Subject: Claw crane for plush toys

Hello,

We run games in shopping centres and holiday parks, and we need a coin-operated claw crane of our own: a glazed cabinet in which the player steers a claw over a heap of plush toys, drops it, and wins what it brings back. We would take 400 a year.

The toys are 100 to 150 mm across and weigh up to 300 g. The middle of the claw should cover a field of at least 450 by 400 mm, the place where it lets the toy go included, and cross it in 3 seconds. At busy times there is a game every minute, for hours. The heap weighs up to 200 N. Players lean on the controls with 300 N and pull them towards themselves with 200 N.

Two people roll the machine upright through openings 900 mm wide and 2,100 mm high. It may be 1,000 mm deep and weigh 140 kg. It must not fall when tilted by 10 degrees, with its doors open or shut. It stands indoors at 10 to 35 °C with its back to a wall, so restocking, emptying the cash and repairs should all be done from the front.

Somebody always puts an arm up the prize opening. It must not reach the toys.

Mains is 240 V through a standard IEC C13 lead, and we allow 160 W. Electrical safety follows IEC 60335-2-82. Our coin validators have the standard front plate of 64 by 124 mm and reach 120 mm behind it. Our keys fit standard cam locks with a 19 mm barrel.

The machines will be built by a sheet-metal shop that assembles by hand. It has no press for large dies, and final assembly has to be done with hand tools.

Regards,
Operations, games division

**Design reasoning**

## What one game asks

The claw has to lift 300 g. I allow 0.6 kg for the claw, 2.1 kg for the trolley that carries its winch and 3.3 kg for the bridge under that. With a prize, 6.3 kg moves front to back and 3.0 kg moves sideways. These masses are estimates.

I choose 200 mm/s. Stopping from that within 10 mm takes 0.2² / (2 × 0.01) = 2 m/s², so 12.6 N on the bridge and 6 N on the trolley.

## A rectangular field in a shallow room

A swinging jib has only one rail. To reach the corners of 450 by 400 it needs a radius of 301 mm, plus 86 mm for the open claw, so it sweeps a circle of 774 mm. Between the closed door and the back wall there are 682 mm, so the jib loses.

A gantry uses the rectangle. Two rails lie 744 mm apart, and the bridge runs 464 mm along them. The trolley runs 534 mm along two rods. Reed switches act 10 mm before each rubber buffer, which leaves 444 by 514 mm.

Rails and rods are 10 mm bars of C45, hard chromed. With the trolley at one side, a rail carries about 45 N. It then sags 45 × 613³ / (48 × 210,000 × 491) = 2.1 mm with free ends. An 8 mm bar would sag 5.1 mm.

## Keeping a wide bridge square

The bridge's wheels stand only 84 mm apart along rails that are 744 mm apart. Driven from one side, the far side would lag and the wheels' flanks could bind on the rails. So one gearmotor turns a 6 mm cross shaft with a drive wheel at each end. At 10 N per wheel, the shaft's twist lets the far side lag by about 0.1 mm.

Toothed belts would also drive both sides. But if a switch failed, they would pass on all that the motor gives, up to 0.8 N m / 12 mm = 67 N without a current limit. I use grooved wheels on O-ring tyres, which slip first.

| Axis | Needed | Tyres grip | Motor, rated |
|---|---|---|---|
| Bridge | 12.6 N | 20 N | 33 N |
| Trolley | 6 N | 8 N | 33 N |

The shaft runs in sintered bronze bushes. Its wheels overhang by 31 mm; even 37 N on one wheel gives 37 × 31 / 21.2 = 54 MPa. The other wheels are acetal idlers on steel pins. Keepers pass 1.5 mm under the rails, so the bridge can't jump off.

## A winch that knows when the claw has landed

Claw and prize pull with 8.8 N. On the outer layer of cord, at a radius of 14.75 mm, that is 0.13 N m against a rated 0.4 N m. A spur gearmotor could run back when the power fails and would need a brake. A self-locking worm needs none.

The cord runs under a pulley on a sprung lever. When the claw lands, the cord slackens and the lever trips a switch. A second lever, lifted by the spring sleeve on the claw, marks the top. At the full 620 mm the open tips hang about 8 mm above the floor, and as they close they dip to about 1 mm above it. A knot in the cord stops the drop over the chute.

## Three fingers and one coil

A 24 V, 48 W coil pulls a plunger up by 19 mm, and three links turn that into closing fingers. Cutting the current lets the prize go. The plunger's cone enters the pole, so the coil pulls through the whole stroke. A PTFE-lined bush and the bobbin guide it clear of the surrounding iron.

The coil may be on for 10 % of the time. Closing takes about 0.3 s, lifting 620 / 235 = 2.6 s, the longest way home 2.7 s and backing off over the chute up to 0.2 s. That is 5.8 s a minute, or 9.7 %.

## A chute that an arm can't climb

Baffles fail here: whatever lets a 150 mm toy past also lets an arm past. Instead, the flap itself shuts the chute. Pushed in, it lies level across the 270 by 231 mm shaft, and its tip stops under the bin's roof, about 7 mm beyond the shaft's back wall. It is 5 mm acrylic, and I estimate some 570 N to bow it past that stop.

The bin's floor falls 9 degrees to the back, so that toys lie clear of the flap's swing. The narrowest place on a toy's way out is the 190 by 226 mm opening.

## Posts that do four jobs

Folded steel posts would need separate strips for the glass, the door stop and the lights. An extruded 6063 post has a glass slot, a door fin, a notch for a light cover and screw ports in one section. At 800 front posts a year that justifies a die. The polycarbonate covers stand free, with 4 mm to grow.

The controls sit on a 2 mm steel bracket, so they don't hang on the blue fascia in front. With 300 N at the console's edge, 145 mm out, and screw rows 154 mm apart, the upper row takes 282 N, or 94 N for each of its three M4 screws. If the whole pull of 200 N comes on that row too, each takes 161 N.

The prize floor is 15 mm plywood, held by side ledges, the sill, the chute and the electrics tray.

## Made without large dies

Sheet parts are 1 to 3 mm steel, laser-cut and folded, with bend reliefs and an inside radius of one thickness. Fascia and marquee are too large to mould at 400 a year. They are vacuum-formed from 5 mm acrylic, with 3 degrees of draft on their outer walls. Only the post caps, 1,600 a year, get an injection mould. Wheels, spool and claw bodies are turned; the claw's collar and hub with arms are milled. The ballast is sawn from flat bar, drilled and tapped.

Motors, coil, validator, locks, hinges, castors, glass and the 24 V, 200 W supply are bought.

## Wires that follow the claw

One 16-core loom climbs a trunking in the rear left corner to a socket. Two hanging loops, plugged and clamped at both ends, go on to bridge and trolley. A coiled lead feeds the claw. Tray, base, back wall and lower door each have an earth stud.

## Building and opening it

Base, castors, ballast and posts come first, then side panels, lower door, chute, electrics and floor. The side glass slides in from above. The gantry is built on the bench and lowered between the posts. Roof and marquee follow, and the back wall is riveted on last, so that no screwdriver opens it.

The glazed door gives access to toys and gantry, the lower door to cash box and electrics. The keepers' screws are driven from the prize room.

## Check against the brief

- **Size:** met, 810 wide, 880 deep and 1,920 high.
- **Mass:** to be weighed. My tally of the pieces is 136 kg, with the 10 kg of ballast under "Tilt". That leaves 4 kg for the heavier coil and errors in the tally.
- **Field and speed:** met, 514 by 444 mm between switch points, crossed in 2.7 s. The chute takes up one corner of it.
- **Toy size:** met at the opening, to be tested over the chute. Where the left switch acts, a 150 mm toy is level with the chute's left wall, and the trolley may run on by up to 10 mm. The controller then backs it off by 4 to 14 mm, which leaves 4 mm of room.
- **300 g:** to be tested cold, missed warm. The largest toy asks for about 17 N at the plunger. The coil gives 17 N at the start and 20 N or more after 2 mm, but a warm one loses a fifth of its current and, since the pull goes with the square of that, over a third of its pull. These are estimates. At 115 °C, where the thermal fuse acts, the current is down to 73 % of that at 20 °C. So the claw needs a coil with more copper, at the same 48 W, that pulls 17 / 0.73² = 32 N at the start when cold; it will be longer and heavier, so the drop and the loads on winch and gantry have to be worked out again.
- **A game a minute:** not shown. The coil is on for 9.7 % of the time and 10 % is allowed, with only 0.2 s a game to spare; the closing time is a guess, and any wait for the claw to stop swinging comes on top. So the stronger coil must also be rated for a longer duty; its heat over hours is to be tested. Faster play overheats the coil towards its thermal fuse, so the controller delays the next game until the coil is back within its 10 %.
- **Heap of 200 N:** met. With all of it on a 200 mm strip beside the tray, where the floor spans 364 mm, it bends about 0.6 mm. The stress is 200 × 364 / 4 / 7,500 = 2.4 MPa, against some 10 MPa for softwood plywood in its weaker direction. Behind the tray the last 129 mm span 716 mm between the ledges; their share of the heap, about 43 N, bends them about 1 mm.
- **Forces on the controls:** screws met, since even all 482 N on one M4 gives 482 / 8.78 = 55 MPa, and class 8.8 yields at 640; the whole bracket and door are to be tested.
- **Tilt of 10 degrees:** to be tested; 11.1 by my sum with both doors straight out. The heavy base and back wall are there for this, but alone they would let the machine fall at 8.9. So a steel bar of 10 kg lies in the rear castor beam, 0.526 m behind the front wheels and 0.14 m up. It adds 5.3 kg m. With the rest's centre of gravity 1 m up, (126 × 1 × tan 8.9° + 5.3) / (126 × 1 + 10 × 0.14) = 0.196, which is tan 11.1°; a lower centre gains more. In the same way I estimate 15.0 with the doors shut and 12.4 with the lower one open, all with the castors swung in. A tilt test with both doors straight out has to confirm it.
- **Arm in the chute:** to be tested.
- **Work from the front:** met for toys, cash, mains switch and fuse. On the inlet, switch and fuse would be out of reach against the wall, so a fused two-pole switch, its terminals covered, sits on the electrics tray behind the lower door. The inlet at the back stays live, so it keeps its insulating boot, and its filter too. But it unscrews only from behind, and the roof and top rails, which must come off to change a side glass, have screws there too. That misses the brief: these fixings must move to the inside, or the buyer be asked to allow such repairs at the back. Taking the bridge out through the door is to be tested.
- **160 W:** to be tested. Coil, two motors, lights and controls add up to about 133 W before losses. If the supply and converters lose more than the other 27 W, the controller must dim the lights while the coil is on; for that the main board needs a lead to the LED controller, which it doesn't have yet.
- **Temperature:** met for the light covers, which grow 1,797 × 0.00007 × 25 = 3.1 mm into their 4 mm; the coil at 35 °C is to be tested.
- **IEC 60335-2-82:** to be tested.
- **Mains lead, validator and locks:** met; they have their standard inlet and cut-outs.
- **Shop:** met, with no large dies. Chute, door stiffener and fingers are welded beforehand, and studs, nuts and bushes are pressed in; final assembly takes only screws, hand-set rivets, pins, clips, snap-in parts and adhesive.

Two weak spots remain. The limit knot runs through both pulleys on a deep drop, so it must be a single overhand knot no thicker than 4.5 mm, and the cord will wear there first. How many games it lasts has to be found before release, to set when it is changed. The glazed door has a slot and a tab for a padlock hasp that isn't fitted; they engage nothing, and two cam locks hold the door.

The model below doesn't have the stronger coil yet, and that holds up its release.

design.py (build123d, millimetres) builds the pieces and their assembly, and ends with product, the parts list, where each made piece names the folder of its shop programs. Its other words: bodies: what moves as one, the first standing still; joins: how the copies of a body hold; joints: a tree, each at 0 in the pose drawn; stops: copies that meet at the end of a range; loops: pins that close a linkage; couples: gears, screws, belts and cables; followers: pushed along until they touch; springs: their two ends; cables: drawn only; order: each copy with the way it comes from, and how far; show: about six seconds of the product at work; yearly: how many are made in a year; spec: the ratings, loads, sizes and flows of such a product; turn: leaves its place by turning; drives: what moves each axis; tools: tool points with their payload. Part 1 of 5:

FILE: design.py
"""Coin-operated plush claw crane: a glazed cabinet with a bridge, a trolley, a cord hoist and a solenoid claw."""
import functools
import math

from build123d import *


X, Y, Z = Vector(1, 0, 0), Vector(0, 1, 0), Vector(0, 0, 1)
BOTH = (1, -1)
ON_FACE = (Align.CENTER, Align.CENTER, Align.MIN)
UNDER_FACE = (Align.CENTER, Align.CENTER, Align.MAX)


def facing(way, points):
    """A plane at each point that looks along way: where a screw's head bears, or a hole starts."""
    return [Plane(p, z_dir=way) for p in points]


def paired(planes):
    """The planes and their mirror images on the left side."""
    return planes + [Plane((-p.origin.X, p.origin.Y, p.origin.Z), z_dir=(-p.z_dir.X, p.z_dir.Y, p.z_dir.Z)) for p in planes]


def front(y):
    """An upright plane that looks at the player; its coordinates are x and z."""
    return Plane((0, y, 0), x_dir=X, z_dir=-Y)


def side(x):
    """An upright plane that looks to the right; its coordinates are y and z."""
    return Plane((x, 0, 0), x_dir=Y, z_dir=X)


def spots(plane, points, height=0):
    """Planes parallel to plane at points given in its coordinates."""
    return [Plane(plane.from_local_coords((a, b, height)), x_dir=plane.x_dir, z_dir=plane.z_dir) for a, b in points]


def grid(a, b, wide, high):
    """The four corners of a hole pattern about (a, b)."""
    return [(a + i * wide / 2, b + k * high / 2) for i in BOTH for k in BOTH]


def polar(length, degrees):
    return Vector(length * math.cos(math.radians(degrees)), length * math.sin(math.radians(degrees)), 0)


# ---- Stock and holes
PAN, PANEL, BRACKET, BASE, HEAVY, ACRYLIC = 1.5, 1, 2, 2, 3, 3
EASE = 0.3                                  # chamfer of turned edges
PILOT, CLEAR = 2.7, 4                       # for the 3.5 tapping screw that holds most sheet
CLEAR_M = {2: 2.4, 3: 3.4, 4: 4.5, 5: 5.5, 6: 6.6}
POST_M3, POST_M4, STANDOFF_LENGTH = 4.2, 7.1, 32     # shanks of the self-clinching standoffs
CLINCH = {3: 4.2, 4: 5.4}                   # shanks of the self-clinching nuts

# ---- Cabinet: y = 0 is the front of the posts
SIDE, BACK, UNDER, ROOF = 402, 704, 113, 1917
POST_FOOT, POST_TOP = UNDER + BASE, ROOF - PANEL
POST, REAR_POST_WIDE, REAR_POST_DEEP, POST_WALL = 50, 40, 30, 2
OPENING = SIDE - POST                       # half the width between the front posts
BAY_FRONT, BAY_BACK = POST, BACK - REAR_POST_DEEP
BAY, BAY_MIDDLE = BAY_BACK - BAY_FRONT, (BAY_FRONT + BAY_BACK) / 2
SKIRT = 28                                  # height of the pans' rims
LIGHT_NOTCH, LIGHT_LIP, LIGHT_FACE, LIGHT_WALL = 28, 1.5, 6, 1.5
COVER_LENGTH, COVER_PLAY = POST_TOP - POST_FOOT - 4, 0.4       # polycarbonate grows 2 mm more than the post in 25 K; the cap hides the gap
DOOR_DEEP, FIN, FIN_THICK = 22, 10, 3       # the doors shut against a fin of the posts
FIN_BACK = DOOR_DEEP + FIN_THICK
SLOT_IN, SLOT, SLOT_DEEP, GLASS = 2.5, 8, 10, 4
GASKET, GASKET_SQUEEZE = (SLOT - GLASS) / 2, 0.4
FRONT_PORTS, REAR_PORTS = [(44.5, 30), (30, 44.5)], [(6, 10), (34, 10)]     # screw ports, in from the outer corner
POST_PORT, RAIL_PORT, ACCESS = 4.3, 3.3, 9
RAIL_HIGH, RAIL_WIDE, RAIL_PORTS, LEDGE = 40, 26, [(17, 5.5), (17, 34.5)], 18
WAIST = 725                                 # underside of the middle rails
FLOOR_UNDER, FLOOR_THICK = WAIST + 10, 15
FLOOR_TOP = FLOOR_UNDER + FLOOR_THICK
WINDOW_LOW, WINDOW_HIGH = WAIST + RAIL_HIGH, POST_TOP - RAIL_HIGH
POST_SCREW_LINE = SIDE - 22
PANEL_FACE = SIDE - BASE - 0.2
SILL_TOP, HEADER_LOW, DOOR_FACE = 944, 1692, -3
CAP_WALL, CAP_REACH, CAP_HIGH, CAP_TONGUE, CAP_SCREW = 3, 48, 32, 5, 17
CAP_PLAY, CAP_ROOT, CAP_RELIEF = 0.3, 1.25, 0.5     # the skirt's root is rounded in a relief, clear of the pan's edge
CASTOR_X, CASTOR_Y, CASTOR_HOLES, CASTOR_PLATE = 305, (64, 620), 50, (66, 3)
CASTOR_WHEEL, CASTOR_TREAD, CASTOR_TRAIL, CASTOR_HUB = 85, 28, 30, 62
CASTORS = [(CASTOR_X, CASTOR_Y[0], 20), (-CASTOR_X, CASTOR_Y[0], -35), (CASTOR_X, CASTOR_Y[1], 75), (-CASTOR_X, CASTOR_Y[1], 45)]
BEAM_HALF, BEAM_WIDE, BEAM_HIGH = 350, 76, 25
BALLAST, BALLAST_THREAD = (530, 60, 40), (14, 18)       # 10 kg in the rear beam, against tipping with the doors open
VENT, VENT_PITCH, VENT_ROWS = (90, 5), 14, [(x, z) for x in (150, 260) for z in (300, 1760)]
INLET_AT, INLET_CUT, INLET_DEEP = (40, 200), (48, 28), 75
BACK_RIVET, BACK_RIVET_HOLE = 4, 4.3                # blind rivets, so that no screwdriver opens the back; powder closes the holes by 0.14
HASP_Z, HASP_SLOT = 1321, (5, 42)

# ---- Marquee
MARQUEE_HALF, MARQUEE_LOW, MARQUEE_HIGH, MARQUEE_FRONT, MARQUEE_WALL = 364, 1690, 1915, -70, 2.7
TRIM_LINE = DOOR_FACE - 0.3      # where the formed covers are trimmed
MARQUEE_CORNER, MARQUEE_EDGE, MARQUEE_RIM = 20, 13, 7
SIGN_Z, SIGN_WIDE, SIGN_HIGH, SIGN_CORNER = 1801, 610, 150, 9
SIGN_FLOOR = DOOR_FACE + PANEL - STANDOFF_LENGTH - MARQUEE_WALL
SIGN_HOLES = grid(0, SIGN_Z, 594, 134)

# ---- Glazed door
DOOR_HALF, DOOR_LOW, DOOR_HIGH, STILE, STILE_WALL, STILE_PORTS = 347, 948, 1688, 44, 1.8, (5.3, 28.7)
DOOR_MIDDLE = (DOOR_LOW + DOOR_HIGH) / 2
FLUTES, FLUTE_PITCH, FLUTE_WIDE, FLUTE_DEEP = 5, 7, 1.6, 0.4
HINGE_X, HINGE_Y, HINGE_LENGTH, KNUCKLE, KNUCKLES, LEAF = 352.5, -2.9, 730, 5.4, 43, 1.5
HINGE_HOLES, POST_LEAF_HOLES = ([pitch * (k - 2.5) for k in range(6)] for pitch in (137, 120))
HINGE_DOOR_LINE, HINGE_POST_LINE, HEADER_LINE = 330, 17, 11
LOCK_X, LOCK_Z, LOCK_BARREL, LOCK_FLATS, LOCK_SQUARE = -326, (1110, 1526), 19, 16, 7     # standard cam lock, 19 x 16 double-D barrel
CAM_BACK, CAM_REACH, CAM_WIDE, CAM_WASHER = FIN_BACK + 0.5, 23, 22, (12, 1)

# ---- Lower door and fascia
LOWER_HALF, LOWER_LOW, LOWER_HIGH, LOWER_HINGE_Z = 349, 117, 937, 535
LOWER_BACK = DOOR_FACE + PAN
FASCIA_LOW, FASCIA_HIGH, FASCIA_WALL, WALL_DRAFT, RECESS_DRAFT = 114, 939, 3.55, 3, 4
# the prow, row by row: height, y of its keel, y of its side edges
PROW = [(90, -31, -35), (240, -70, -39), (390, -110, -42), (540, -146, -45), (690, -164, -47), (840, -166, -48), (990, -166, -48)]
KEEL_HALF, KEEL_FOOT, KEEL_HIGH, KEEL_ROUND, PROW_CORNER, PROW_EDGE = 9, 16, 4, 16, 18, 13
CONSOLE_LEAN = 29.5
CONSOLE = Plane((0, -99, 860), x_dir=X, z_dir=(0, -math.cos(math.radians(CONSOLE_LEAN)), math.sin(math.radians(CONSOLE_LEAN))))
BROW, BROW_NOSE, BROW_FALL = [(0, -125), (175, -45), (326, 70)], 60, Vector(0, 15, -46).normalized()
PLATE_EDGE, PLATE_TIP, PLATE_NOSE = [(0, -104), (135, -48), (246, 38), (0, 54)], 17, 60      # nose, flank, tip and crown of the control plate
SEAT_BEVEL = 7
PLATE_HOLES = [(0, 46), (0, -90), (208, 30), (-208, 30)]
CONSOLE_UNDER = -ACRYLIC - FASCIA_WALL
JOYSTICK_AT, BUTTON_AT, DISPLAY_AT, DISPLAY = (-80, 0), (82, 0), (23, -15), (50, 30)
JOYSTICK_HOLE, BUTTON_THREAD, DISPLAY_HOLE, JOYSTICK_PIVOT, BUTTON_STROKE = 24, 28, 62, -18, 3
BRACKET_TOP, BRACKET_LOW, BRACKET_HALF, BRACKET_NOSE = 66, -112, 224, 36     # along the slope
COIN_RECESS = [(48, 463, 30), (316, 383, 12), (316, 724, 12), (48, 639, 24)]
PRIZE_RECESS = [(-272, 203, 85), (-82, 203, 85), (-82, 429, 85), (-272, 429, 85)]
GRILLE_RECESS = [(31, 228, 10), (298, 241, 10), (31, 366, 10)]
GRILLE_FLOOR = LOWER_BACK - STANDOFF_LENGTH - FASCIA_WALL
GRILLE_HOLES, GRILLE_PITCH, GRILLE_HOLE = [(42, 345), (42, 240), (246, 250)], 12, 4
SPEAKER_AT, SPEAKER_PORT, SPEAKER_CUT = (135, 275), 62, 70
COIN_FACE = DOOR_FACE - PAN
SCREEN_AT, SCREEN, SCREEN_CUT = (143, 554), (124, 157), (104, 136)
VALIDATOR_AT, VALIDATOR, VALIDATOR_CUT, VALIDATOR_DEEP = (249, 548), (64, 124), (42, 100), 120    # standard front-plate coin validator
LOWER_LOCK, STRIKE_HIGH = (279, 438), 160
STIFFENER, STIFFENER_WALL, STIFFENER_CORNER = (50, 20, 810), 1.5, 3     # box section down the door's free edge
SERVICE_AT, SERVICE_CUT = (0, 826), (300, 108)      # a hand's way to the controls
RIM_BRACKET, RIM_SCREW = (36, 24, 14), 30           # foot, width and bonded leg of the fascia's brackets
FLAP_X, FLAP_LEFT, FLAP_RIGHT, FLAP_LOW, FLAP_OPEN = -177, -320, -71, 200, 90
FLAP_AXIS, FLAP_HINGE_LENGTH = Vector(FLAP_X, LOWER_BACK + KNUCKLE / 2 + 0.1, 464), 120
FLAP_FRONT = LOWER_BACK + LEAF
FLAP_THICK = 5                              # too stiff for an arm to bow it past its stop
FUNNEL_LONG, FUNNEL_HIGH = 130, 44
FUNNEL = Location((VALIDATOR_AT[0], 36, 484), (-30, 0, 0))
DOOR_LIGHTS = [(-298, 500, 90), (333, 500, 90), (0, 160, 0)]
SIGN_LIGHTS = [(0, SIGN_Z + 35, 0), (0, SIGN_Z - 35, 0)]
LIGHT_LENGTH, POST_LIGHT_LENGTH = 560, 1700

# ---- Inside the lower cabinet
# A straight chute of 270 x 231 drops into a closed bin, whose floor falls away to the back: a prize of 210 lies clear of the flap's swing.
# The open flap shuts the chute and rests under the bin's roof.
CHUTE_LEFT, CHUTE_RIGHT, CHUTE_FRONT, CHUTE_BACK, CHUTE_RIM = -337, -67, 27, 258, 13
CHUTE_MIDDLE, CHUTE_WIDE = (CHUTE_LEFT + CHUTE_RIGHT) / 2, CHUTE_RIGHT - CHUTE_LEFT
BIN_FRONT, BIN_BACK, BIN_SILL, BIN_BROW, BIN_SLOPE = LOWER_BACK + 5, 420, 192, 494, 9
BIN_ROOF = FLAP_AXIS.Z + FLAP_FRONT + FLAP_THICK - FLAP_AXIS.Y
BIN, BIN_LONG = Location((CHUTE_MIDDLE, BIN_FRONT, BIN_SILL), (-BIN_SLOPE, 0, 0)), (BIN_BACK - BIN_FRONT) / math.cos(math.radians(BIN_SLOPE))
GUARD_TOP, GUARD_BEND = 920, 10
SENSOR_AT, SENSOR, SENSOR_EARS, BEAM_PITCH = ((CHUTE_FRONT + CHUTE_BACK) / 2, 560), (140, 24, 14), 80, 55
TRAY_X, TRAY_FRONT, TRAY_BACK = -30, 112, 574
TRAY = side(TRAY_X + PANEL)
BOARD_AT, BOARD, BOARD_THICK, BOARD_POST = (340, 580), (160, 120), 1.6, 12
BOARD_HOLES = [(x, y) for x in (-75, 0, 75) for y in (-55, 55)]
SUPPLY_AT, SUPPLY = (330, 260), (215, 115, 30)
CONTROLLER_AT, TILT_AT, METERS_AT, EARTH_AT, EARS = (300, 420), (480, 420), [(160, 530), (160, 580)], (520, 200), 34
MAINS_AT, MAINS_CASE, MAINS_ENTRY = (160, 351), (54, 60, 34), 13        # the mains switch, within reach of the lower door
CASH_AT, CASH = (240, 222), (200, 220, 100)
LAMP_AT, LAMP = (0, 350), (500, 60, 25)
BOARD_PLUGS = {"power": (-55, -48), "gantry": (38, 50), "door": (-38, 50), "sensor": (-72, 25), "meters": (-72, 0), "tilt": (50, -50)}

# ---- Ways for the wiring
WIRE_BUSH, LEAD_BUSH, EYELET, BUSH_RIM, SOCKET, SOCKET_EARS, CLIP_RISE = 20, 6, 5, 1, (36, 20, 14), 23, 6
TRAY_WAY, DOOR_WAY, SIGN_WAY, POST_WAY = (500, 690), (-200, 800), (-315, SIGN_Z), (12, 1903)
CARRIAGE_WAY, HOIST_WAYS = (112, 1738), [(-6, 1657), (-17, 1588)]
WALL_PLUG, CARRIAGE_PLUG, TROLLEY_PLUG, CLAW_PLUG = (-330, 1872), (50, 1668), (-28, 1618), (-43, 24)
LOOM, MOUTH, CLAMP_DROP, CLAMP_SCREW = 7, 9, 28, 10     # a socket's mouths lie so far off its middle, and a clamp so far below it
TRUNKING, TRUNKING_WALL, TRUNKING_TOP = 16, 1.2, 1790
TRUNKING_AT = (REAR_POST_WIDE - SIDE + TRUNKING / 2, BACK - 1 - TRUNKING / 2)
DOOR_LOOM_Z, DOOR_EARTH_Z = 525, 550                    # where they cross the chute's front, over the closed bin

CLAW_X, CLAW_Y = -258, 118                  # where the claw is parked
RAIL_X, RAIL_Z, ROD, ROD_Z, ROD_Y = 372, 1722, 10, 1685, (-22, 116)
BEARER_X, BEARER_LOW, BEARER_HIGH, GUSSET = 390, 1685, 1874, (125, 54)
TAB_SET, TAB_TOP = 3.5, 1740                # the rails' tabs stand off the posts by more than a screw's head
RAIL_FRONT, RAIL_BACK = BAY_FRONT + TAB_SET + BRACKET, BAY_BACK - TAB_SET - BRACKET
WHEEL_ROLL, WHEEL_OUTSIDE, WHEEL_WIDE, WHEEL_OFF, AXLE, AXLE_FLAT = 24, 31, 14, 24, 6, 0.5
WHEEL_HUB, HUB_LONG, TYRE = 16, 8, 3
TYRE_STRETCH = 0.3                          # of their seat's radius
AXLE_RISE = 16.6                            # the rod lies between a wheel's two tyres, and 18 N flatten them by 0.5
WHEEL_LINE = WHEEL_OFF + WHEEL_WIDE / 2     # from a plate's outer face to the rod that its wheels run on
BUSH, BUSH_FLANGE, END_PLAY = 10, 2, 0.2
MODULE, TEETH, GEAR_WIDE, GEAR_HUB, BACKLASH = 1, 30, 6, 22, 0.15
GEAR_OFF = BUSH_FLANGE + END_PLAY
GEAR_LONG = WHEEL_OFF - HUB_LONG - GEAR_OFF
CENTRES = MODULE * TEETH
WORM_BOX, WORM_DEEP, WORM_CAN, WORM_AT = (-32, -18, 20, 28), 36, (31, 50), (12, -19)      # the hoist motor, about its output shaft
MOTOR, MOTOR_LONG, MOTOR_SHAFT, MOTOR_CIRCLE, MOTOR_BOSS = 37, 68, 24, 31, 12
CARRIAGE_X = RAIL_X - WHEEL_LINE
CARRIAGE_IN = CARRIAGE_X - BRACKET
CARRIAGE_FRONT, CARRIAGE_BACK, CARRIAGE_LOW, CARRIAGE_TOP = -45, 128, 1630, 1794
BRIDGE_IDLER_Y, BRIDGE_AXLE_Y, BRIDGE_AXLE_Z = -17, 67, RAIL_Z + AXLE_RISE
KEEPER_BACK, KEEPER_GAP, KEEPER_REACH = 94, 1.5, RAIL_X + 10
KEEPER_TOP = RAIL_Z - ROD / 2 - KEEPER_GAP
KEEPER_MIDDLE, KEEPER_HALF = (CARRIAGE_FRONT + KEEPER_BACK) / 2, (KEEPER_BACK - CARRIAGE_FRONT) / 2
BOX_LOW, BOX_HALF, BOX_LONG = 1746, 30, 80
BUFFER, BUFFER_AT, RAIL_BUFFER_X = (10, 5), (45, 1665), RAIL_X + 6
REED, REED_EAR, REED_HOLES, REED_SET, MAGNET = (23, 7, 6), 3, 14, 3, (10, 3)
BRIDGE_REED_X, TROLLEY_REED_Z = -365, 1648
TROLLEY_LEFT, TROLLEY_RIGHT, TROLLEY_LOW, TROLLEY_TOP = -62, 72, 1578, 1720
TROLLEY_FRONT, TROLLEY_BACK = ROD_Y[0] + WHEEL_LINE, ROD_Y[1] - WHEEL_LINE
TROLLEY_AXLE_X, TROLLEY_IDLER_X, TROLLEY_AXLE_Z = -40, 56, ROD_Z + AXLE_RISE
TROLLEY_KEEPER_X, TROLLEY_KEEPER_TOP = (-18, 20), ROD_Z - ROD / 2 - KEEPER_GAP
COVER_FRONT, COVER_TOP = -17, 1674
SPOOL_AT, SPOOL_CORE, SPOOL_FLANGE, SPOOL_LONG, CORD, KNOT_HOLE = (46, 1672), 25, 38, 21, 1.5, 2
ROD_THREAD, END_THREAD, BUSH_BORE = (12, 16), (10, 13), 3.2      # depths of thread and of core hole
PULLEY_ROOT, PULLEY_OUTSIDE, PULLEY_FLOOR, PULLEY_FLANGE = 18.5, 28, 2.2, 1.5
KNOT, KNOT_PLAY = 3 * CORD, 0.3             # the limit knot runs through the pulleys' grooves, under the guard pins
CORD_RADIUS = (PULLEY_ROOT + CORD) / 2
GUIDE_AT, SLACK_PIVOT, SLACK_PULLEY, TOP_PIVOT = (CORD_RADIUS, 1700), (-10, 1634), (30, 1634), (-22, 1604)
LEVER_HALF, LEVER_SWING, LEVER_PLAY, TAB_REACH, LEVER_HUB, HUB_SEAT = 6, 7, 0.5, 16, 11, 8
LEVER_BACK = TROLLEY_FRONT - LEVER_PLAY
LEVER_FACE = LEVER_BACK - PAN
SPRING_X, SPRING_Y, SPRING_FITTED, SPRING_OUTSIDE, SPRING_WIRE, TOP_SPRING_WIRE = (-48, -55), 0, 22, 5, 0.5, 0.4
SWITCH_THICK, SWITCH_HOLES, SWITCH_REACH = 6.4, 9.5, 11       # standard subminiature microswitch, which trips at 8.8
GUARD_RADIUS = (PULLEY_OUTSIDE + POST_M3) / 2 + 0.6     # pins that stand nearer to the pulleys' rims than the cord is thick
BRIDGE_RANGE = [RAIL_FRONT + BUFFER[1] - CLAW_Y - CARRIAGE_FRONT, RAIL_BACK - BUFFER[1] - CLAW_Y - KEEPER_BACK]
TROLLEY_RANGE = [BUFFER[1] - CARRIAGE_IN - CLAW_X - TROLLEY_LEFT, CARRIAGE_IN - BUFFER[1] - CLAW_X - TROLLEY_RIGHT]
HOIST_STROKE, HOIST_OVER = 620, 2.6         # down from where the claw is parked, and on up until the top switch is pressed
PAY_OUT = math.pi * (SPOOL_CORE + 2 * CORD) / 360       # mm of cord a degree: the mean of its two layers

# ---- Claw: z = 0 is the top of its cap
CLAW_TOP, CLAW_TURN, FINGERS = 1566, 48, (0, 120, 240)
HOUSING, HOUSING_BORE, CAP_THICK, SPIGOT, HOUSING_END = 35, 31, 8, 8, -74
CORE, POLE_END, STEM, WASHER, GRIP_STROKE = 18, -38, 15, 1, 19
STEM_BUSH, STEM_BUSH_LONG, STEM_PLAY = 17, 8, 0.1       # standard wrapped bush SF-1 1508: its lining keeps the stem off the floor's iron
FLOOR_LIP, FLOOR_LIP_BORE = 1, 16           # the bush is pressed up to this lip, which carries the seat washer
HOUSING_FLOOR = STEM_BUSH_LONG + FLOOR_LIP
CONE, CONE_TIP, CONE_MOUTH, CONE_PLAY = 18, 12, 17.4, 0.3      # the plunger's cone enters the pole, so that it pulls through the stroke
POLE_FLOOR = POLE_END + CONE
PLUNGER_SEAT = HOUSING_END + HOUSING_FLOOR + WASHER
PLUNGER_TOP = POLE_FLOOR - GRIP_STROKE - WASHER
POCKET, POCKET_TOP, POCKET_FLOOR, KNOT_ROOM, CORD_BUSH, CAP_FLOOR = 8.2, -14, -62, 6.5, 5, 4
RETURN_OUTSIDE, RETURN_WIRE, SLEEVE_OUTSIDE, SLEEVE_WIRE = 7.8, 0.5, 7, 1
SLEEVE_LONG = TOP_PIVOT[1] - LEVER_HALF - BUSH_RIM - CLAW_TOP
LEAD, LEAD_HOLE = Plane((-HOUSING / 2, 0, -20), z_dir=-X), 5
COIL_TOP, COIL_NECK = -23, 22               # round the bobbin's neck lie the splice and the lead's knot
COLLAR, COLLAR_HIGH, BLADE, FORK, FORK_SLOT, HUB_HIGH, HUB_CORE = 43, 8, 3, 8, 3.4, 10, 17
LINK_PIVOT, KNEE, ROOT_PIVOT = Vector(26, 0, -40), Vector(37, 0, -91), Vector(12.5, 0, -103)
LINK_LONG, LINK_THICK, EYE, PIN, PIN_HOLE = (KNEE - LINK_PIVOT).length, 1, 4, 3, 3.1
LINK_WIDE, PIN_CLIP = FORK_SLOT + 2 * LINK_THICK, (2.3, 6, 0.6)     # groove, outside and thickness of a DIN 6799 2.3
WIRE, FINGER_HEADING, FINGER_RUN, FINGER_RADIUS, FINGER_BEND, FINGER_TIP, SPOON = 4, -36, 28, 48, 68, 27, 18
FINGER_WAY = Vector(math.cos(math.radians(FINGER_HEADING)), 0, math.sin(math.radians(FINGER_HEADING)))
FINGER_START, FINGER_LAP = KNEE + FINGER_WAY * 5.5, 6

# ---- Frames of the sub-assemblies, and the places of repeated parts
BRIDGE = Pos(0, CLAW_Y, 0)
TROLLEY = Pos(CLAW_X, CLAW_Y, 0)
CLAW = Location((CLAW_X, CLAW_Y, CLAW_TOP), (0, 0, CLAW_TURN))
FINGER_FRAMES = [CLAW * Rot(0, 0, a) for a in FINGERS]
LINK = Plane(LINK_PIVOT, x_dir=KNEE - LINK_PIVOT, z_dir=(KNEE - LINK_PIVOT).cross(Y)).location
SIDES = [Location((s * SIDE, BAY_MIDDLE, 0), (0, 0, 90 - s * 90)) for s in BOTH]
CAPS = [Plane((s * SIDE, 0, z), x_dir=-s * X if s * up < 0 else Y, z_dir=up * Z).location for z, up in ((UNDER, 1), (ROOF, -1))
        for s in BOTH]
CASTOR_FRAMES = [Location((x, y, 0), (0, 0, turn)) for x, y, turn in CASTORS]
UPPER_HINGE = Location((HINGE_X, HINGE_Y, DOOR_MIDDLE), (0, 180, 0))
LOWER_HINGE = Pos(-HINGE_X, HINGE_Y, LOWER_HINGE_Z)
LOCKS = [Plane((LOCK_X, CAM_BACK, z), x_dir=-X, z_dir=-Y).location for z in LOCK_Z]
LOCK_BELOW = Plane((LOWER_LOCK[0], CAM_BACK + HEAVY, LOWER_LOCK[1]), x_dir=X, z_dir=-Y).location
LOCK_LENGTHS = (CAM_BACK, CAM_BACK + HEAVY - COIN_FACE)
NUT_SEATS = [p * Pos(0, 0, p.position.Y - y) for p, y in zip(LOCKS + [LOCK_BELOW], (DOOR_DEEP, DOOR_DEEP, LOWER_BACK))]


def on(plane, at, turn=0):
    """The place of a part that stands on plane."""
    return plane.location * Location((*at, 0), (0, 0, turn))


def station(point, way, flat=Z):
    """The place of a shaft where it leaves a plate's outer face; flat is the way that its set screws look."""
    return Plane(point, x_dir=flat, z_dir=way).location


BRIDGE_AXLE = [station((s * CARRIAGE_X, BRIDGE_AXLE_Y, BRIDGE_AXLE_Z), s * X, -Z) for s in BOTH]
BRIDGE_IDLERS = [station((s * CARRIAGE_X, BRIDGE_IDLER_Y, BRIDGE_AXLE_Z), s * X) for s in BOTH]
BRIDGE_MOTOR = station((-CARRIAGE_X, BRIDGE_AXLE_Y, BRIDGE_AXLE_Z + CENTRES), -X)
TROLLEY_AXLE = [station((TROLLEY_AXLE_X, y, TROLLEY_AXLE_Z), way) for y, way in ((TROLLEY_FRONT, -Y), (TROLLEY_BACK, Y))]
TROLLEY_IDLERS = [station((TROLLEY_IDLER_X, y, TROLLEY_AXLE_Z), way) for y, way in ((TROLLEY_FRONT, -Y), (TROLLEY_BACK, Y))]
TROLLEY_MOTOR = station((TROLLEY_AXLE_X, TROLLEY_BACK, TROLLEY_AXLE_Z - CENTRES), Y)
HOIST_MOTOR = station((SPOOL_AT[0], TROLLEY_FRONT, SPOOL_AT[1]), -Y)
AXLE_ENDS = [BRIDGE * p for p in BRIDGE_AXLE] + [TROLLEY * p for p in TROLLEY_AXLE]
IDLERS = [BRIDGE * p for p in BRIDGE_IDLERS] + [TROLLEY * p for p in TROLLEY_IDLERS]
MOTORS = [BRIDGE * BRIDGE_MOTOR * Pos(0, 0, -BRACKET), TROLLEY * TROLLEY_MOTOR * Pos(0, 0, -PAN), TROLLEY * HOIST_MOTOR * Pos(0, 0, -PAN)]
MOTOR_TURNS = [Rot(0, 0, 90 + 360 / TEETH), Rot(0, 0, 180 + 180 / TEETH)]
GEARS = [p * Pos(0, 0, GEAR_OFF)
         for p in (AXLE_ENDS[1], BRIDGE * BRIDGE_MOTOR * MOTOR_TURNS[0], AXLE_ENDS[3], TROLLEY * TROLLEY_MOTOR * MOTOR_TURNS[1])]
SPOOL = TROLLEY * HOIST_MOTOR * Pos(0, 0, GEAR_OFF)
PULLEYS = [on(front(TROLLEY_FRONT), GUIDE_AT), on(front(LEVER_FACE), SLACK_PULLEY)]
LEVER_PIVOTS = [on(front(TROLLEY_FRONT), p) for p in (SLACK_PIVOT, TOP_PIVOT)]
SPRING_FEET = [Vector(SPRING_X[0], SPRING_Y, SLACK_PIVOT[1] + LEVER_HALF), Vector(SPRING_X[1], SPRING_Y, TOP_PIVOT[1] - LEVER_HALF + PAN)]
STOP_PIN = LEVER_HALF + POST_M3 / 2
# two spring anchors, then a pin at each end of each lever's swing
LEVER_PINS = [(p.X, p.Z + SPRING_FITTED + POST_M3 / 2) for p in SPRING_FEET] + [
    tuple(Vector(*pivot) + Vector(along, across).rotate(Axis.Z, turn))[:2] for pivot, along, across, turn in (
        (SLACK_PIVOT, 20, STOP_PIN, 0), (SLACK_PIVOT, 20, -STOP_PIN, -LEVER_SWING), (TOP_PIVOT, -18, STOP_PIN, 0),
        (TOP_PIVOT, 14, STOP_PIN, LEVER_SWING))]
GUIDE_GUARDS = spots(front(TROLLEY_FRONT + PAN), [tuple(Vector(GUIDE_AT) + polar(GUARD_RADIUS, a))[:2] for a in (30, 150)])
SLACK_GUARD = spots(front(LEVER_BACK), [(SLACK_PULLEY[0], SLACK_PULLEY[1] - GUARD_RADIUS)])
REED_IN = REED_SET + REED[0] / 2            # from the edge that meets a buffer to the middle of its reed switch
BRIDGE_REEDS = [station((BRIDGE_REED_X, KEEPER_MIDDLE + s * (KEEPER_HALF - REED_IN), KEEPER_TOP - BRACKET), -Z, -Y) for s in BOTH]
TROLLEY_REEDS = [station((x, TROLLEY_BACK, TROLLEY_REED_Z), Y, -X) for x in (TROLLEY_RIGHT - REED_IN, TROLLEY_LEFT + REED_IN)]
REEDS = [BRIDGE * p for p in BRIDGE_REEDS] + [TROLLEY * p for p in TROLLEY_REEDS]
HOIST_SWITCHES = [on(front(TROLLEY_FRONT), (-27, SLACK_PIVOT[1] + LEVER_HALF + SWITCH_REACH + 0.1), 180),
                  Plane((-39, TROLLEY_FRONT - SWITCH_THICK, TOP_PIVOT[1] - LEVER_HALF - SWITCH_REACH - 0.1), x_dir=-X, z_dir=Y).location]
SWITCHES = [TROLLEY * p for p in HOIST_SWITCHES]
TROLLEY_KEEPERS = [Location((x, y, 0), (0, 0, turn)) for x, y, turn in zip(TROLLEY_KEEPER_X, (TROLLEY_FRONT, TROLLEY_BACK), (0, 180))]
RAIL_KEEPERS = [Location((0, KEEPER_MIDDLE, 0), (0, 0, turn)) for turn in (0, 180)]
# one each side, and one behind as the stop
CASH_GUIDES = [Location((CASH_AT[0], CASH_AT[1] + y, POST_FOOT), (0, 0, turn)) for y, turn in ((0, 0), (0, 180), ((CASH[1] - CASH[0]) / 2, 90))]
RIM_BRACKETS = [station((x, DOOR_FACE, z), -Y, way) for x, z, way in (
    *[(x, FASCIA_LOW + FASCIA_WALL, Z) for x in (FLAP_X, 60, 270)], *[(s * 270, FASCIA_HIGH - FASCIA_WALL, -Z) for s in BOTH],
    *[(FASCIA_WALL - LOWER_HALF, z, X) for z in (170, 530, 830)])]
SENSORS = [Plane((x, *SENSOR_AT), x_dir=Y, z_dir=way).location for x, way in ((CHUTE_RIGHT + PANEL, X), (CHUTE_LEFT - PANEL, -X))]
TRAY_UNITS = [on(TRAY, p) for p in (CONTROLLER_AT, TILT_AT, *METERS_AT, MAINS_AT)]
POWER_SUPPLY = on(TRAY.offset(BRACKET), SUPPLY_AT)
MAIN_BOARD = on(side(TRAY_X + BOARD_POST), BOARD_AT)
DOOR_SOCKET = station((DOOR_WAY[0], LOWER_BACK, DOOR_WAY[1]), Y)
BRIDGE_SOCKET = station((-CARRIAGE_X, *CARRIAGE_PLUG), -X, -Y)
TROLLEY_SOCKET = station((TROLLEY_PLUG[0], TROLLEY_BACK, TROLLEY_PLUG[1]), Y, -X)
CLAW_SOCKET = station((*CLAW_PLUG, TROLLEY_LOW), -Z, X)
WALL_SOCKET = station((WALL_PLUG[0], BACK, WALL_PLUG[1]), -Y, X)
SOCKETS = [DOOR_SOCKET, BRIDGE * BRIDGE_SOCKET, TROLLEY * TROLLEY_SOCKET, WALL_SOCKET]
# each end of the two hanging looms is clamped below its plug
BRIDGE_CLAMPS, TROLLEY_CLAMPS, WALL_CLAMPS = ([socket * Location((s * MOUTH, -CLAMP_DROP, 0), (0, 0, turn)) for s, turn in sides]
                                              for socket, sides in ((BRIDGE_SOCKET, [(1, 0), (-1, 180)]), (TROLLEY_SOCKET, [(1, 180)]),
                                                                    (WALL_SOCKET, [(1, 0)])))
CLAMPS = [BRIDGE * p for p in BRIDGE_CLAMPS] + [TROLLEY * p for p in TROLLEY_CLAMPS] + WALL_CLAMPS
POST_WAYS = paired(facing(-X, [(OPENING - PANEL, *POST_WAY)]))
WIRE_BUSHES = spots(TRAY, [TRAY_WAY]) + facing(Y, [(SIGN_WAY[0], DOOR_FACE + PANEL, SIGN_WAY[1])]) + facing(X,
        [(-CARRIAGE_IN, CLAW_Y + CARRIAGE_WAY[0], CARRIAGE_WAY[1])])
LEAD_BUSHES = spots(front(CLAW_Y + TROLLEY_FRONT), [(CLAW_X + x, z) for x, z in HOIST_WAYS])
CLIPS = [(station(at, way, along), host) for at, way, along, host in (
    ((-180, 610, FLOOR_UNDER), -Z, X, "Prize floor"), ((-180, 580, FLOOR_UNDER), -Z, X, "Prize floor"),
    ((-300, 520, POST_TOP), -Z, Y, "Roof"), ((300, 180, POST_TOP), -Z, Y, "Roof"),
    ((-220, 180, POST_TOP), -Z, Y, "Roof"), ((-305, LOWER_BACK, 770), Y, Z, "Lower door"),
    ((-250, LOWER_BACK, DOOR_WAY[1] + MOUTH), Y, X, "Lower door"),
    *[((x, CHUTE_FRONT - PANEL, z), -Y, X, "Chute front") for x in (-100, -255) for z in (DOOR_LOOM_Z, DOOR_EARTH_Z)],
    *[((TRAY_X + PANEL, 330, MAINS_AT[1] + s * MAINS_ENTRY), X, Y, "Electrics tray") for s in BOTH])]


def moved(planes, *frames):
    """The planes, as they lie in each of the frames."""
    return [Plane(frame * p.location) for frame in frames for p in planes]


def switch_seats(places, way):
    """The seats of each switch's two screws, on its face that looks along way."""
    ends = [[(p * Pos(x, 0, z)).position for z in (0, SWITCH_THICK)] for p in places for x in (-SWITCH_HOLES / 2, SWITCH_HOLES / 2)]
    return facing(way, [max(pair, key=way.dot) for pair in ends])


def reed_seats(*places):
    return moved(facing(Z, [(s * REED_HOLES / 2, -REED[1], REED_EAR) for s in BOTH]), *places)


def sensor_seats(*places):
    return moved(facing(Z, [(s * SENSOR_EARS, 0, BRACKET) for s in BOTH]), *places)


def clamp_seats(*places):
    return moved(facing(Z, [(CLAMP_SCREW, 0, BRACKET)]), *places)


def motor_seats(place):
    return moved(facing(Z, [polar(MOTOR_CIRCLE / 2, a) for a in (45, 135, 225, 315)]), place)


def ear_seats(*places):
    return moved(facing(Z, [(s * EARS, 0, BRACKET) for s in BOTH]), *places)


def socket_seats(*places):
    return moved(facing(Z, [(s * SOCKET_EARS, 0, BRACKET) for s in BOTH]), *places)


def far_side(seats, grip):
    """Where the nuts of these screws bear."""
    return [Plane(p.offset(-grip).origin, z_dir=-p.z_dir) for p in seats]


# ---- Screw seats, each in the frame of the pieces that it joins
CASTOR_SEATS = facing(Z, [(*p, POST_FOOT + BRACKET) for x, y, _ in CASTORS for p in grid(x, y, CASTOR_HOLES, CASTOR_HOLES)])
BALLAST_HOLES = facing(-Z, [(s * 150, 0, 0) for s in BOTH])
BALLAST_SEATS = moved(BALLAST_HOLES, Pos(0, CASTOR_Y[1], UNDER))
PORTS = [(SIDE - u, v) for u, v in FRONT_PORTS] + [(SIDE - u, BACK - w) for u, w in REAR_PORTS]
BASE_SEATS = paired(facing(-Z, [(*p, UNDER) for p in PORTS]))
ROOF_SEATS = paired(facing(Z, [(*p, ROOF) for p in PORTS]))
CAP_SEATS = moved(facing(-Z, [(CAP_SCREW, CAP_SCREW, -CAP_WALL)]), *CAPS)
PANEL_SEATS = paired([p for y, way in ((BAY_FRONT + PANEL, Y), (BAY_BACK - PANEL, -Y))
                      for p in facing(way, [(POST_SCREW_LINE, y, z) for z in (170, 430, 690)])])
MIDDLE_RAIL_SEATS, TOP_RAIL_SEATS = (paired([p for y, way in ((BAY_FRONT - POST_WALL, -Y), (BAY_BACK + POST_WALL, Y))
                                             for p in facing(way, [(SIDE - u, y, z + up * h) for u, h in RAIL_PORTS])])
                                     for z, up in ((WAIST, 1), (POST_TOP, -1)))
SILL_SEATS = paired(facing(-X, [(OPENING - PANEL, 41, z) for z in (775, 920)]))
HEADER_SEATS = paired(facing(-X, [(OPENING - PANEL, HEADER_LINE, z) for z in (1715, 1890)]))
HEADER_TOP_SEATS = facing(Z, [(s * 150, HEADER_LINE, ROOF) for s in BOTH])
BACK_SEATS = facing(Y, [(s * (SIDE - 20), BACK + PAN, 190 + 412 * k) for s in BOTH for k in range(5)]
                    + [(s * 150, BACK + PAN, UNDER + 17) for s in BOTH])
BACK_TOP_SEATS = facing(Y, [(s * 150, BACK + PAN, ROOF - 17) for s in BOTH])
BEARER_SEATS = paired([p for y, way in ((BAY_FRONT + BRACKET, Y), (BAY_BACK - BRACKET, -Y))
                       for p in facing(way, [(POST_SCREW_LINE - 2, y, z) for z in (1772, 1855)])])
RAIL_SEATS = paired(facing(-Y, [(RAIL_X, RAIL_FRONT - BRACKET, RAIL_Z)]) + facing(Y, [(RAIL_X, RAIL_BACK + BRACKET, RAIL_Z)]))
STRIKE_SEATS = facing(-X, [(OPENING - HEAVY, 41, LOWER_LOCK[1] + 32 * k) for k in range(-2, 3)])
HASP_SEATS = facing(Y, [(u - SIDE, POST + BRACKET, HASP_Z) for u in (20, 42)])
UPPER_POST_SEATS = facing(-X, [(OPENING - LEAF, HINGE_POST_LINE, DOOR_MIDDLE + z) for z in POST_LEAF_HOLES])
LOWER_POST_SEATS = facing(X, [(LEAF - OPENING, HINGE_POST_LINE, LOWER_HINGE_Z + z) for z in POST_LEAF_HOLES])
UPPER_LEAF_SEATS = facing(-Y, [(HINGE_DOOR_LINE, -LEAF, DOOR_MIDDLE + z) for z in HINGE_HOLES])
LOWER_LEAF_SEATS = facing(Y, [(-HINGE_DOOR_LINE, 0, LOWER_HINGE_Z + z) for z in HINGE_HOLES])
CORNER_SEATS = paired(facing(X, [(DOOR_HALF, DOOR_DEEP / 2, z) for a in STILE_PORTS for z in (DOOR_LOW + a, DOOR_HIGH - a)]))
SIGN_SEATS = spots(front(SIGN_FLOOR - ACRYLIC), SIGN_HOLES)
GRILLE_SEATS = spots(front(GRILLE_FLOOR - PANEL), GRILLE_HOLES)
PLATE_SEATS = spots(CONSOLE, PLATE_HOLES)
CONSOLE_BACK = CONSOLE.offset(CONSOLE_UNDER - BRACKET)
JOYSTICK_SEATS = facing(-CONSOLE.z_dir, [p.origin for p in spots(CONSOLE_BACK, grid(*JOYSTICK_AT, 80, 40), -4)])
DISPLAY_SEATS = facing(-CONSOLE.z_dir, [p.origin for p in spots(CONSOLE_BACK, [(DISPLAY_AT[0] + s * 32, DISPLAY_AT[1]) for s in BOTH], -4)])
BRACKET_TOP_Z, BRACKET_LOW_Z = (CONSOLE.from_local_coords((0, v, CONSOLE_UNDER)).Z for v in (BRACKET_TOP, BRACKET_LOW))
BRACKET_SEATS = facing(Y, [(x, LOWER_BACK, BRACKET_TOP_Z - 14) for x in (-180, 0, 180)] + [(s * 20, LOWER_BACK, BRACKET_LOW_Z - 13)
        for s in BOTH])
COIN_PLATE_SEATS = spots(front(COIN_FACE), [(274, 700), (290, 700)])
SCREEN_SEATS = facing(Y, [(x, LOWER_BACK, z) for x, z in grid(*SCREEN_AT, 90, 147)])
VALIDATOR_SEATS = spots(front(COIN_FACE - 4), grid(*VALIDATOR_AT, 52, 112))
SPEAKER_SEATS = facing(Y, [(x, LOWER_BACK + BRACKET, z) for x, z in grid(*SPEAKER_AT, 62, 62)])
FLAP_HINGE_SEATS = facing(Y, [(FLAP_X + x, FLAP_FRONT, FLAP_AXIS.Z + 14) for x in (-45, 0, 45)])
FLAP_SEATS = facing(-Y, [(FLAP_X + x, LOWER_BACK, FLAP_AXIS.Z - 16) for x in (-45, 0, 45)])
FUNNEL_SEATS = paired(facing(X, [(VALIDATOR_CUT[0] / 2 - 1 + PANEL, y, z) for y, z in ((8, 28), (22, 37))]))
RIM_SEATS = moved(facing(-Z, [(RIM_SCREW, 0, -PAN)]), *RIM_BRACKETS)
FOOT_SEATS = facing(Z, [(CHUTE_MIDDLE + s * 100, BIN_BACK + 14, POST_FOOT + PANEL) for s in BOTH])
GUARD_SEATS = facing(-X, [(CHUTE_RIGHT - ACRYLIC, y, 712) for y in (60, 220)]) + facing(-Y,
        [(x, CHUTE_BACK - ACRYLIC, 712) for x in (-300, -120)])
LEDGE_HOLES = [(-RAIL_WIDE - 11, s * 200) for s in BOTH]
FLOOR_SEATS = moved(facing(Z, [(*p, FLOOR_TOP) for p in LEDGE_HOLES]), *SIDES) + facing(Z,
        [(150, FIN_BACK + 15, FLOOR_TOP)] + [(TRAY_X + 13, y, FLOOR_TOP) for y in (160, 520)])
HANGER_SEATS = facing(Z, [(x, y, FLOOR_TOP) for x in (CHUTE_LEFT - 13, CHUTE_RIGHT + 13) for y in (90, 225)])
TRAY_SEATS = facing(Z, [(TRAY_X + 13, y, POST_FOOT + PANEL) for y in (140, 470, 550)])
BOARD_SEATS = spots(side(TRAY_X + BOARD_POST + BOARD_THICK), [(BOARD_AT[0] + x, BOARD_AT[1] + y) for x, y in BOARD_HOLES])
SUPPLY_SEATS = facing(-X, [(TRAY_X + PANEL, y, z) for y, z in grid(*SUPPLY_AT, 150, 50)])
SUPPLY_PLATE_SEATS = spots(TRAY, grid(*SUPPLY_AT, SUPPLY[0] + 18, 80), BRACKET)
# where the earth nuts bear: on the tray, the base, the back wall and the lower door
EARTHS = spots(TRAY, [EARTH_AT]) + facing(Z, [(60, EARTH_AT[0], POST_FOOT)]) + facing(-Y, [(130, BACK, EARTH_AT[1])]) + facing(Y,
        [(-270, LOWER_BACK, 730)])
GUIDE_HOLES = facing(Z, [(CASH[0] / 2 + 15, s * 70, PANEL) for s in BOTH])
INLET = Plane((INLET_AT[0], BACK + PAN, INLET_AT[1]), x_dir=X, z_dir=Y).location
LAMP_SEATS = facing(Z, [(*p, ROOF) for p in grid(*LAMP_AT, 440, 30)])
ROD_SEATS = paired(facing(X, [(CARRIAGE_X, y, ROD_Z) for y in ROD_Y]))
KEEPER_HOLES = facing(-X, [(CARRIAGE_IN, s * 25, KEEPER_TOP - 14) for s in BOTH])      # driven from the prize room, so that the bridge lifts out
BOX_SEATS = facing(X, [(PANEL - CARRIAGE_IN, BRIDGE_AXLE_Y + s * (BOX_HALF + 11), BOX_LOW + 24) for s in BOTH])
TROLLEY_SEATS = [p for x, way in ((TROLLEY_LEFT, -X), (TROLLEY_RIGHT, X))
                 for p in facing(way, [(x, TROLLEY_BACK - 11, z) for z in (1596, 1708)])]
COVER_SEATS = [p for x, way in ((TROLLEY_LEFT - PANEL, -X), (TROLLEY_RIGHT + PANEL, X))
               for p in facing(way, [(x, TROLLEY_FRONT + 11, z) for z in (1592, 1618)])]
TROLLEY_KEEPER_HOLES = facing(-Y, [(s * 5, -PAN, TROLLEY_KEEPER_TOP - 11) for s in BOTH])
PLUG_SEATS = moved(facing(Z, [(s * 9, 0, 3) for s in BOTH]), CLAW_SOCKET)
CLAW_CAP_SEATS = [Plane(polar(HOUSING / 2, a + 90) - Z * (CAP_THICK + SPIGOT / 2), z_dir=polar(1, a + 90)) for a in FINGERS]
GUIDE_SEAT, PULLEY_SEAT = (Plane(p) for p in PULLEYS)
# self-clinching nuts, by the piece that holds them
M3_NUTS = {
    "Lower door": far_side(socket_seats(DOOR_SOCKET), BRACKET + PAN),
    "Left carriage": far_side(BOX_SEATS, PANEL + BRACKET) + far_side(socket_seats(BRIDGE_SOCKET) + clamp_seats(*BRIDGE_CLAMPS), 2 * BRACKET),
    "Trolley chassis": far_side(COVER_SEATS, PANEL + PAN) + far_side(moved(TROLLEY_KEEPER_HOLES, TROLLEY_KEEPERS[0]), 2 * PAN)
    + far_side(PLUG_SEATS, 3 + PAN) + far_side([GUIDE_SEAT] + [Plane(p) for p in LEVER_PIVOTS], PAN),
    "Trolley back": far_side(TROLLEY_SEATS + moved(TROLLEY_KEEPER_HOLES, TROLLEY_KEEPERS[1]), 2 * PAN)
    + far_side(socket_seats(TROLLEY_SOCKET) + clamp_seats(*TROLLEY_CLAMPS), BRACKET + PAN),
    "Slack lever": far_side([PULLEY_SEAT], PAN),
    "Back wall": far_side(socket_seats(WALL_SOCKET) + clamp_seats(*WALL_CLAMPS), BRACKET + PAN),
}
M4_NUTS = {
    "Console bracket": far_side(PLATE_SEATS, BRACKET - CONSOLE_UNDER) + far_side(BRACKET_SEATS, PAN + BRACKET),
    **{f"Rail keeper-{k}": far_side(KEEPER_HOLES, 2 * BRACKET) for k in (1, 2)},
}


# ---- Features that many pieces share
def outline(corners, grow=0):
    """A polygon; a corner's third number is its radius."""
    with BuildSketch() as sketch:
        Polygon(*[c[:2] for c in corners], align=None)
        for a, b, *radius in corners:
            if radius:
                fillet(sketch.vertices().sort_by_distance((a, b, 0))[0], radius[0])
        if grow:
            offset(amount=grow, kind=Kind.INTERSECTION)
    return sketch.sketch.face()


def rectangle(a0, b0, a1, b1, radius=0):
    return outline([(a, b, radius) if radius else (a, b) for a, b in ((a0, b0), (a1, b0), (a1, b1), (a0, b1))])


def window(at, size, radius=1):
    return rectangle(at[0] - size[0] / 2, at[1] - size[1] / 2, at[0] + size[0] / 2, at[1] + size[1] / 2, radius)


def double_d(at, play):
    """The section of a cam lock's barrel, or with play its hole."""
    with BuildSketch() as sketch:
        with Locations(at):
            Circle((LOCK_BARREL + play) / 2)
            Rectangle(2 * LOCK_BARREL, LOCK_FLATS + play, mode=Mode.INTERSECT)
    return sketch.sketch.face()


def pad(plane, face, amount, mode=Mode.ADD):
    """Extrudes a face, drawn in the plane's coordinates, along the plane's normal."""
    extrude(plane * face, amount, dir=plane.z_dir, mode=mode)


def cut(plane, face, amount):
    pad(plane, face, amount, Mode.SUBTRACT)


def holes(seats, diameter, depth, start=0):
    """Round holes, from start below each seat to depth below it."""
    with Locations(*[p.offset(-start) for p in seats]):
        Cylinder(diameter / 2, depth - start, align=UNDER_FACE, mode=Mode.SUBTRACT)


def turned(profile, mode=Mode.ADD):
    """Revolves a profile of (radius, z) about the z axis."""
    revolve(Plane.XZ * outline(profile), Axis.Z, mode=mode)


def eased(profile):
    """A lathe profile with a chamfer on each square outside corner."""
    hand, out = sum(a[0] * b[1] - a[1] * b[0] for a, b in zip(profile, profile[1:] + profile[:1])), []
    for before, corner, after in zip(profile[-1:] + profile, profile, profile[1:] + profile[:1]):
        into, on = Vector(corner) - Vector(before), Vector(after) - Vector(corner)
        square = corner[0] > 0 and abs(into.dot(on)) < 1e-6 and into.cross(on).Z * hand > 0 and min(into.length, on.length) > 3 * EASE
        out += [(round(p.X, 4), round(p.Y, 4))
                for p in (Vector(corner) - into.normalized() * EASE * square,
                          Vector(corner) + on.normalized() * EASE * square)][:1 + square]
    return out

def flange(start, end, out, up, length, thick, angle=90):
    """Folds a flange up from a sheet's edge, with an inner radius of one thickness and a relief at each end.
    start to end is the outer corner line, out points over the edge, and length is measured outside."""
    start, end = Vector(start), Vector(end)
    if (end - start).dot(out.cross(up)) < 0:
        start, end = end, start
    plane, span = Plane(start, x_dir=out, z_dir=out.cross(up)), (end - start).length
    setback, relief = 2 * thick * math.tan(math.radians(angle / 2)), 2.5 * thick
    cut(plane, rectangle(-setback, 0, 0, thick), span)
    for at in (-relief, span):
        cut(plane.offset(at), rectangle(-setback - thick / 2, 0, 0, thick), relief)
    centre, tip = Vector(-setback, 2 * thick), polar(length, angle)
    with BuildSketch() as section:
        with BuildLine():
            outer = CenterArc(centre, 2 * thick, -90, angle)
            inner = CenterArc(centre, thick, -90, angle)
            Polyline(outer @ 1, tip, tip + polar(thick, angle + 90), inner @ 1)
            Line(inner @ 0, outer @ 0)
        make_face()
    pad(plane, section.sketch.face(), span)


def hollow(face, room, ports, core):
    """An extruded section: its outline less its room, with a screw port at each of the points."""
    with BuildSketch() as void:
        add(room)
        with Locations(*ports):
            Circle(core / 2 + 2.5, mode=Mode.SUBTRACT)
    with BuildSketch() as section:
        add(face)
        add(void.faces().sort_by(SortBy.AREA)[-1], mode=Mode.SUBTRACT)
        with Locations(*ports):
            Circle(core / 2, mode=Mode.SUBTRACT)
    return section.sketch.face()


def mirrored(part):
    with BuildPart() as other:
        mirror(part, about=Plane.YZ)
    return other.part


def right_of(seats):
    return [p for p in seats if p.origin.X > 0]


# ---- Cabinet
def make_base_pan():
    with BuildPart() as pan:
        corners = [(SIDE, BACK, 2), (-SIDE, BACK, 2), (-SIDE, 0, LIGHT_NOTCH), (FIN - OPENING, 0), (FIN - OPENING, DOOR_DEEP + 1),
                   (OPENING - FIN, DOOR_DEEP + 1), (OPENING - FIN, 0), (SIDE, 0, LIGHT_NOTCH)]
        pad(Plane.XY.offset(UNDER), outline(corners), BASE)
        for s in BOTH:
            flange((s * SIDE, BAY_FRONT + 0.5, UNDER), (s * SIDE, BAY_BACK - 0.5, UNDER), s * X, Z, SKIRT, BASE)
        rear, sill = SIDE - REAR_POST_WIDE - 0.5, OPENING - FIN - 2.5 * BASE
        flange((-rear, BACK, UNDER), (rear, BACK, UNDER), Y, Z, SKIRT, BASE)
        flange((-sill, DOOR_DEEP + 1, UNDER), (sill, DOOR_DEEP + 1, UNDER), -Y, Z, SKIRT, BASE)
        holes(CASTOR_SEATS, CLEAR_M[6], 5)
        holes(BALLAST_SEATS, CLEAR_M[6], BASE)
        holes(BASE_SEATS, 6, BASE)
        holes(EARTHS[1:2], 4, BASE)
        holes(CAP_SEATS + FOOT_SEATS + TRAY_SEATS + moved(GUIDE_HOLES, *CASH_GUIDES), PILOT, 6)
        holes(BACK_SEATS, BACK_RIVET_HOLE, PAN + BASE)
    return pan.part


def make_castor_beam():
    with BuildPart() as beam:
        pad(Plane.XY, window((0, 0), (2 * BEAM_HALF, BEAM_WIDE), 0), BRACKET)
        for s in BOTH:
            flange((-BEAM_HALF, s * BEAM_WIDE / 2, 0), (BEAM_HALF, s * BEAM_WIDE / 2, 0), s * Y, Z, BEAM_HIGH, BRACKET)
        holes(facing(-Z, [(*p, 0) for s in BOTH for p in grid(s * CASTOR_X, 0, CASTOR_HOLES, CASTOR_HOLES)]), CLEAR_M[6], BRACKET)
        holes(BALLAST_HOLES, CLEAR_M[6], BRACKET)  # used in the rear beam only
    return beam.part


def make_ballast():
    with BuildPart() as bar:
        Box(*BALLAST, align=ON_FACE)
        for diameter, depth in zip((6, 5), BALLAST_THREAD):
            holes(BALLAST_HOLES, diameter, depth)
    return bar.part


def make_roof():
    with BuildPart() as roof:
        pad(Plane.XY.offset(POST_TOP), outline([(SIDE, BACK, 2), (-SIDE, BACK, 2), (-SIDE, 0, LIGHT_NOTCH), (SIDE, 0, LIGHT_NOTCH)]), PANEL)
        rear = SIDE - REAR_POST_WIDE - 0.5
        flange((-rear, BACK, ROOF), (rear, BACK, ROOF), Y, -Z, SKIRT, PANEL)
        holes(ROOF_SEATS, 6, PANEL)
        holes(CAP_SEATS + BACK_TOP_SEATS, PILOT, 6)
        holes(HEADER_TOP_SEATS, CLEAR, PANEL)
        holes(LAMP_SEATS, CLEAR_M[4], PANEL)
    return roof.part


def front_post_section():
    """The right post: a notch with two lips for the light cover, a fin for the doors and a slot for the side glass."""
    n, lip, w, slot = LIGHT_NOTCH, LIGHT_LIP, POST_WALL, SLOT_IN + SLOT
    outer = [(n - 3, 0), (POST, 0, 1), (POST, DOOR_DEEP), (POST + FIN, DOOR_DEEP, 1), (POST + FIN, FIN_BACK, 1), (POST, FIN_BACK),
             (POST, POST, 1), (slot, POST), (slot, POST - SLOT_DEEP),
             (SLOT_IN, POST - SLOT_DEEP), (SLOT_IN, POST), (0, POST, 1), (0, n - 3), (lip, n - 3), (lip, n), (n - LIGHT_FACE, n),
             (n, n - LIGHT_FACE), (n, lip), (n - 3, lip)]
    room = [(n + w, w), (POST - w, w), (POST - w, POST - w), (slot + w, POST - w), (slot + w, POST - SLOT_DEEP - w),
            (w, POST - SLOT_DEEP - w), (w, n + w), (n - LIGHT_FACE + 1, n + w), (n + w, n - LIGHT_FACE + 1)]
    placed = lambda points: [(SIDE - u, v, *r) for u, v, *r in points]
    return hollow(outline(placed(outer)), outline(placed(room)), placed(FRONT_PORTS), POST_PORT)


def rear_post_section():
    wide, deep, w, slot = REAR_POST_WIDE, REAR_POST_DEEP, POST_WALL, SLOT_IN + SLOT
    outer = [(0, 0, 2), (wide, 0, 1), (wide, deep, 1), (slot, deep), (slot, deep - SLOT_DEEP), (SLOT_IN, deep - SLOT_DEEP), (SLOT_IN, deep),
             (0, deep, 1)]
    room = [(w, w), (wide - w, w), (wide - w, deep - w), (slot + w, deep - w), (slot + w, deep - SLOT_DEEP - w), (w, deep - SLOT_DEEP - w)]
    placed = lambda points: [(SIDE - u, BACK - v, *r) for u, v, *r in points]
    return hollow(outline(placed(outer)), outline(placed(room)), placed(REAR_PORTS), POST_PORT)


def post_holes(hand, rear):
    """(seats, diameter, depth, start) of each row of holes in one post."""
    here = lambda seats: [p for p in seats if p.origin.X * hand > 0 and (p.origin.Y > BAY_MIDDLE) == rear]
    rails = here(MIDDLE_RAIL_SEATS + TOP_RAIL_SEATS)
    room = REAR_POST_DEEP - POST_WALL if rear else POST - POST_WALL - LIGHT_NOTCH + 1
    pilots = here(PANEL_SEATS + BEARER_SEATS + SILL_SEATS + HEADER_SEATS + HASP_SEATS + UPPER_POST_SEATS + LOWER_POST_SEATS)
    rows = [(rails, ACCESS, 4 - room, -room), (rails, CLEAR_M[4], POST_WALL, 0), (pilots, PILOT, 4.5, 0),
            (here(STRIKE_SEATS), PILOT, HEAVY + POST_WALL + 0.5, 0), (here(BACK_SEATS[:10]), BACK_RIVET_HOLE, 5.5, 0),
            (here(POST_WAYS), LEAD_BUSH, 25, 0)]
    return [row for row in rows if row[0]]


def post(hand, rear):
    section = rear_post_section() if rear else front_post_section()
    with BuildPart() as part:
        pad(Plane.XY.offset(POST_FOOT), section if hand > 0 else section.mirror(Plane.YZ), POST_TOP - POST_FOOT)
        for row in post_holes(hand, rear):
            holes(*row)
    return part.part


def make_right_front_post():
    return post(1, False)


def make_left_front_post():
    return post(-1, False)


def make_right_rear_post():
    return post(1, True)


def make_left_rear_post():
    return post(-1, True)


def light_cover_section():
    """A quarter round with five ribs, about the inner corner of the post's notch."""
    outside = LIGHT_NOTCH - LIGHT_LIP - COVER_PLAY
    with BuildSketch() as section:
        Circle(outside)
        with PolarLocations(outside - 0.9, 5, -75, 60, endpoint=True):
            Circle(1.5)
        Circle(outside - LIGHT_WALL, mode=Mode.SUBTRACT)
        add(rectangle(COVER_PLAY, -LIGHT_NOTCH, LIGHT_NOTCH, -COVER_PLAY), mode=Mode.INTERSECT)
    return section.sketch.face()
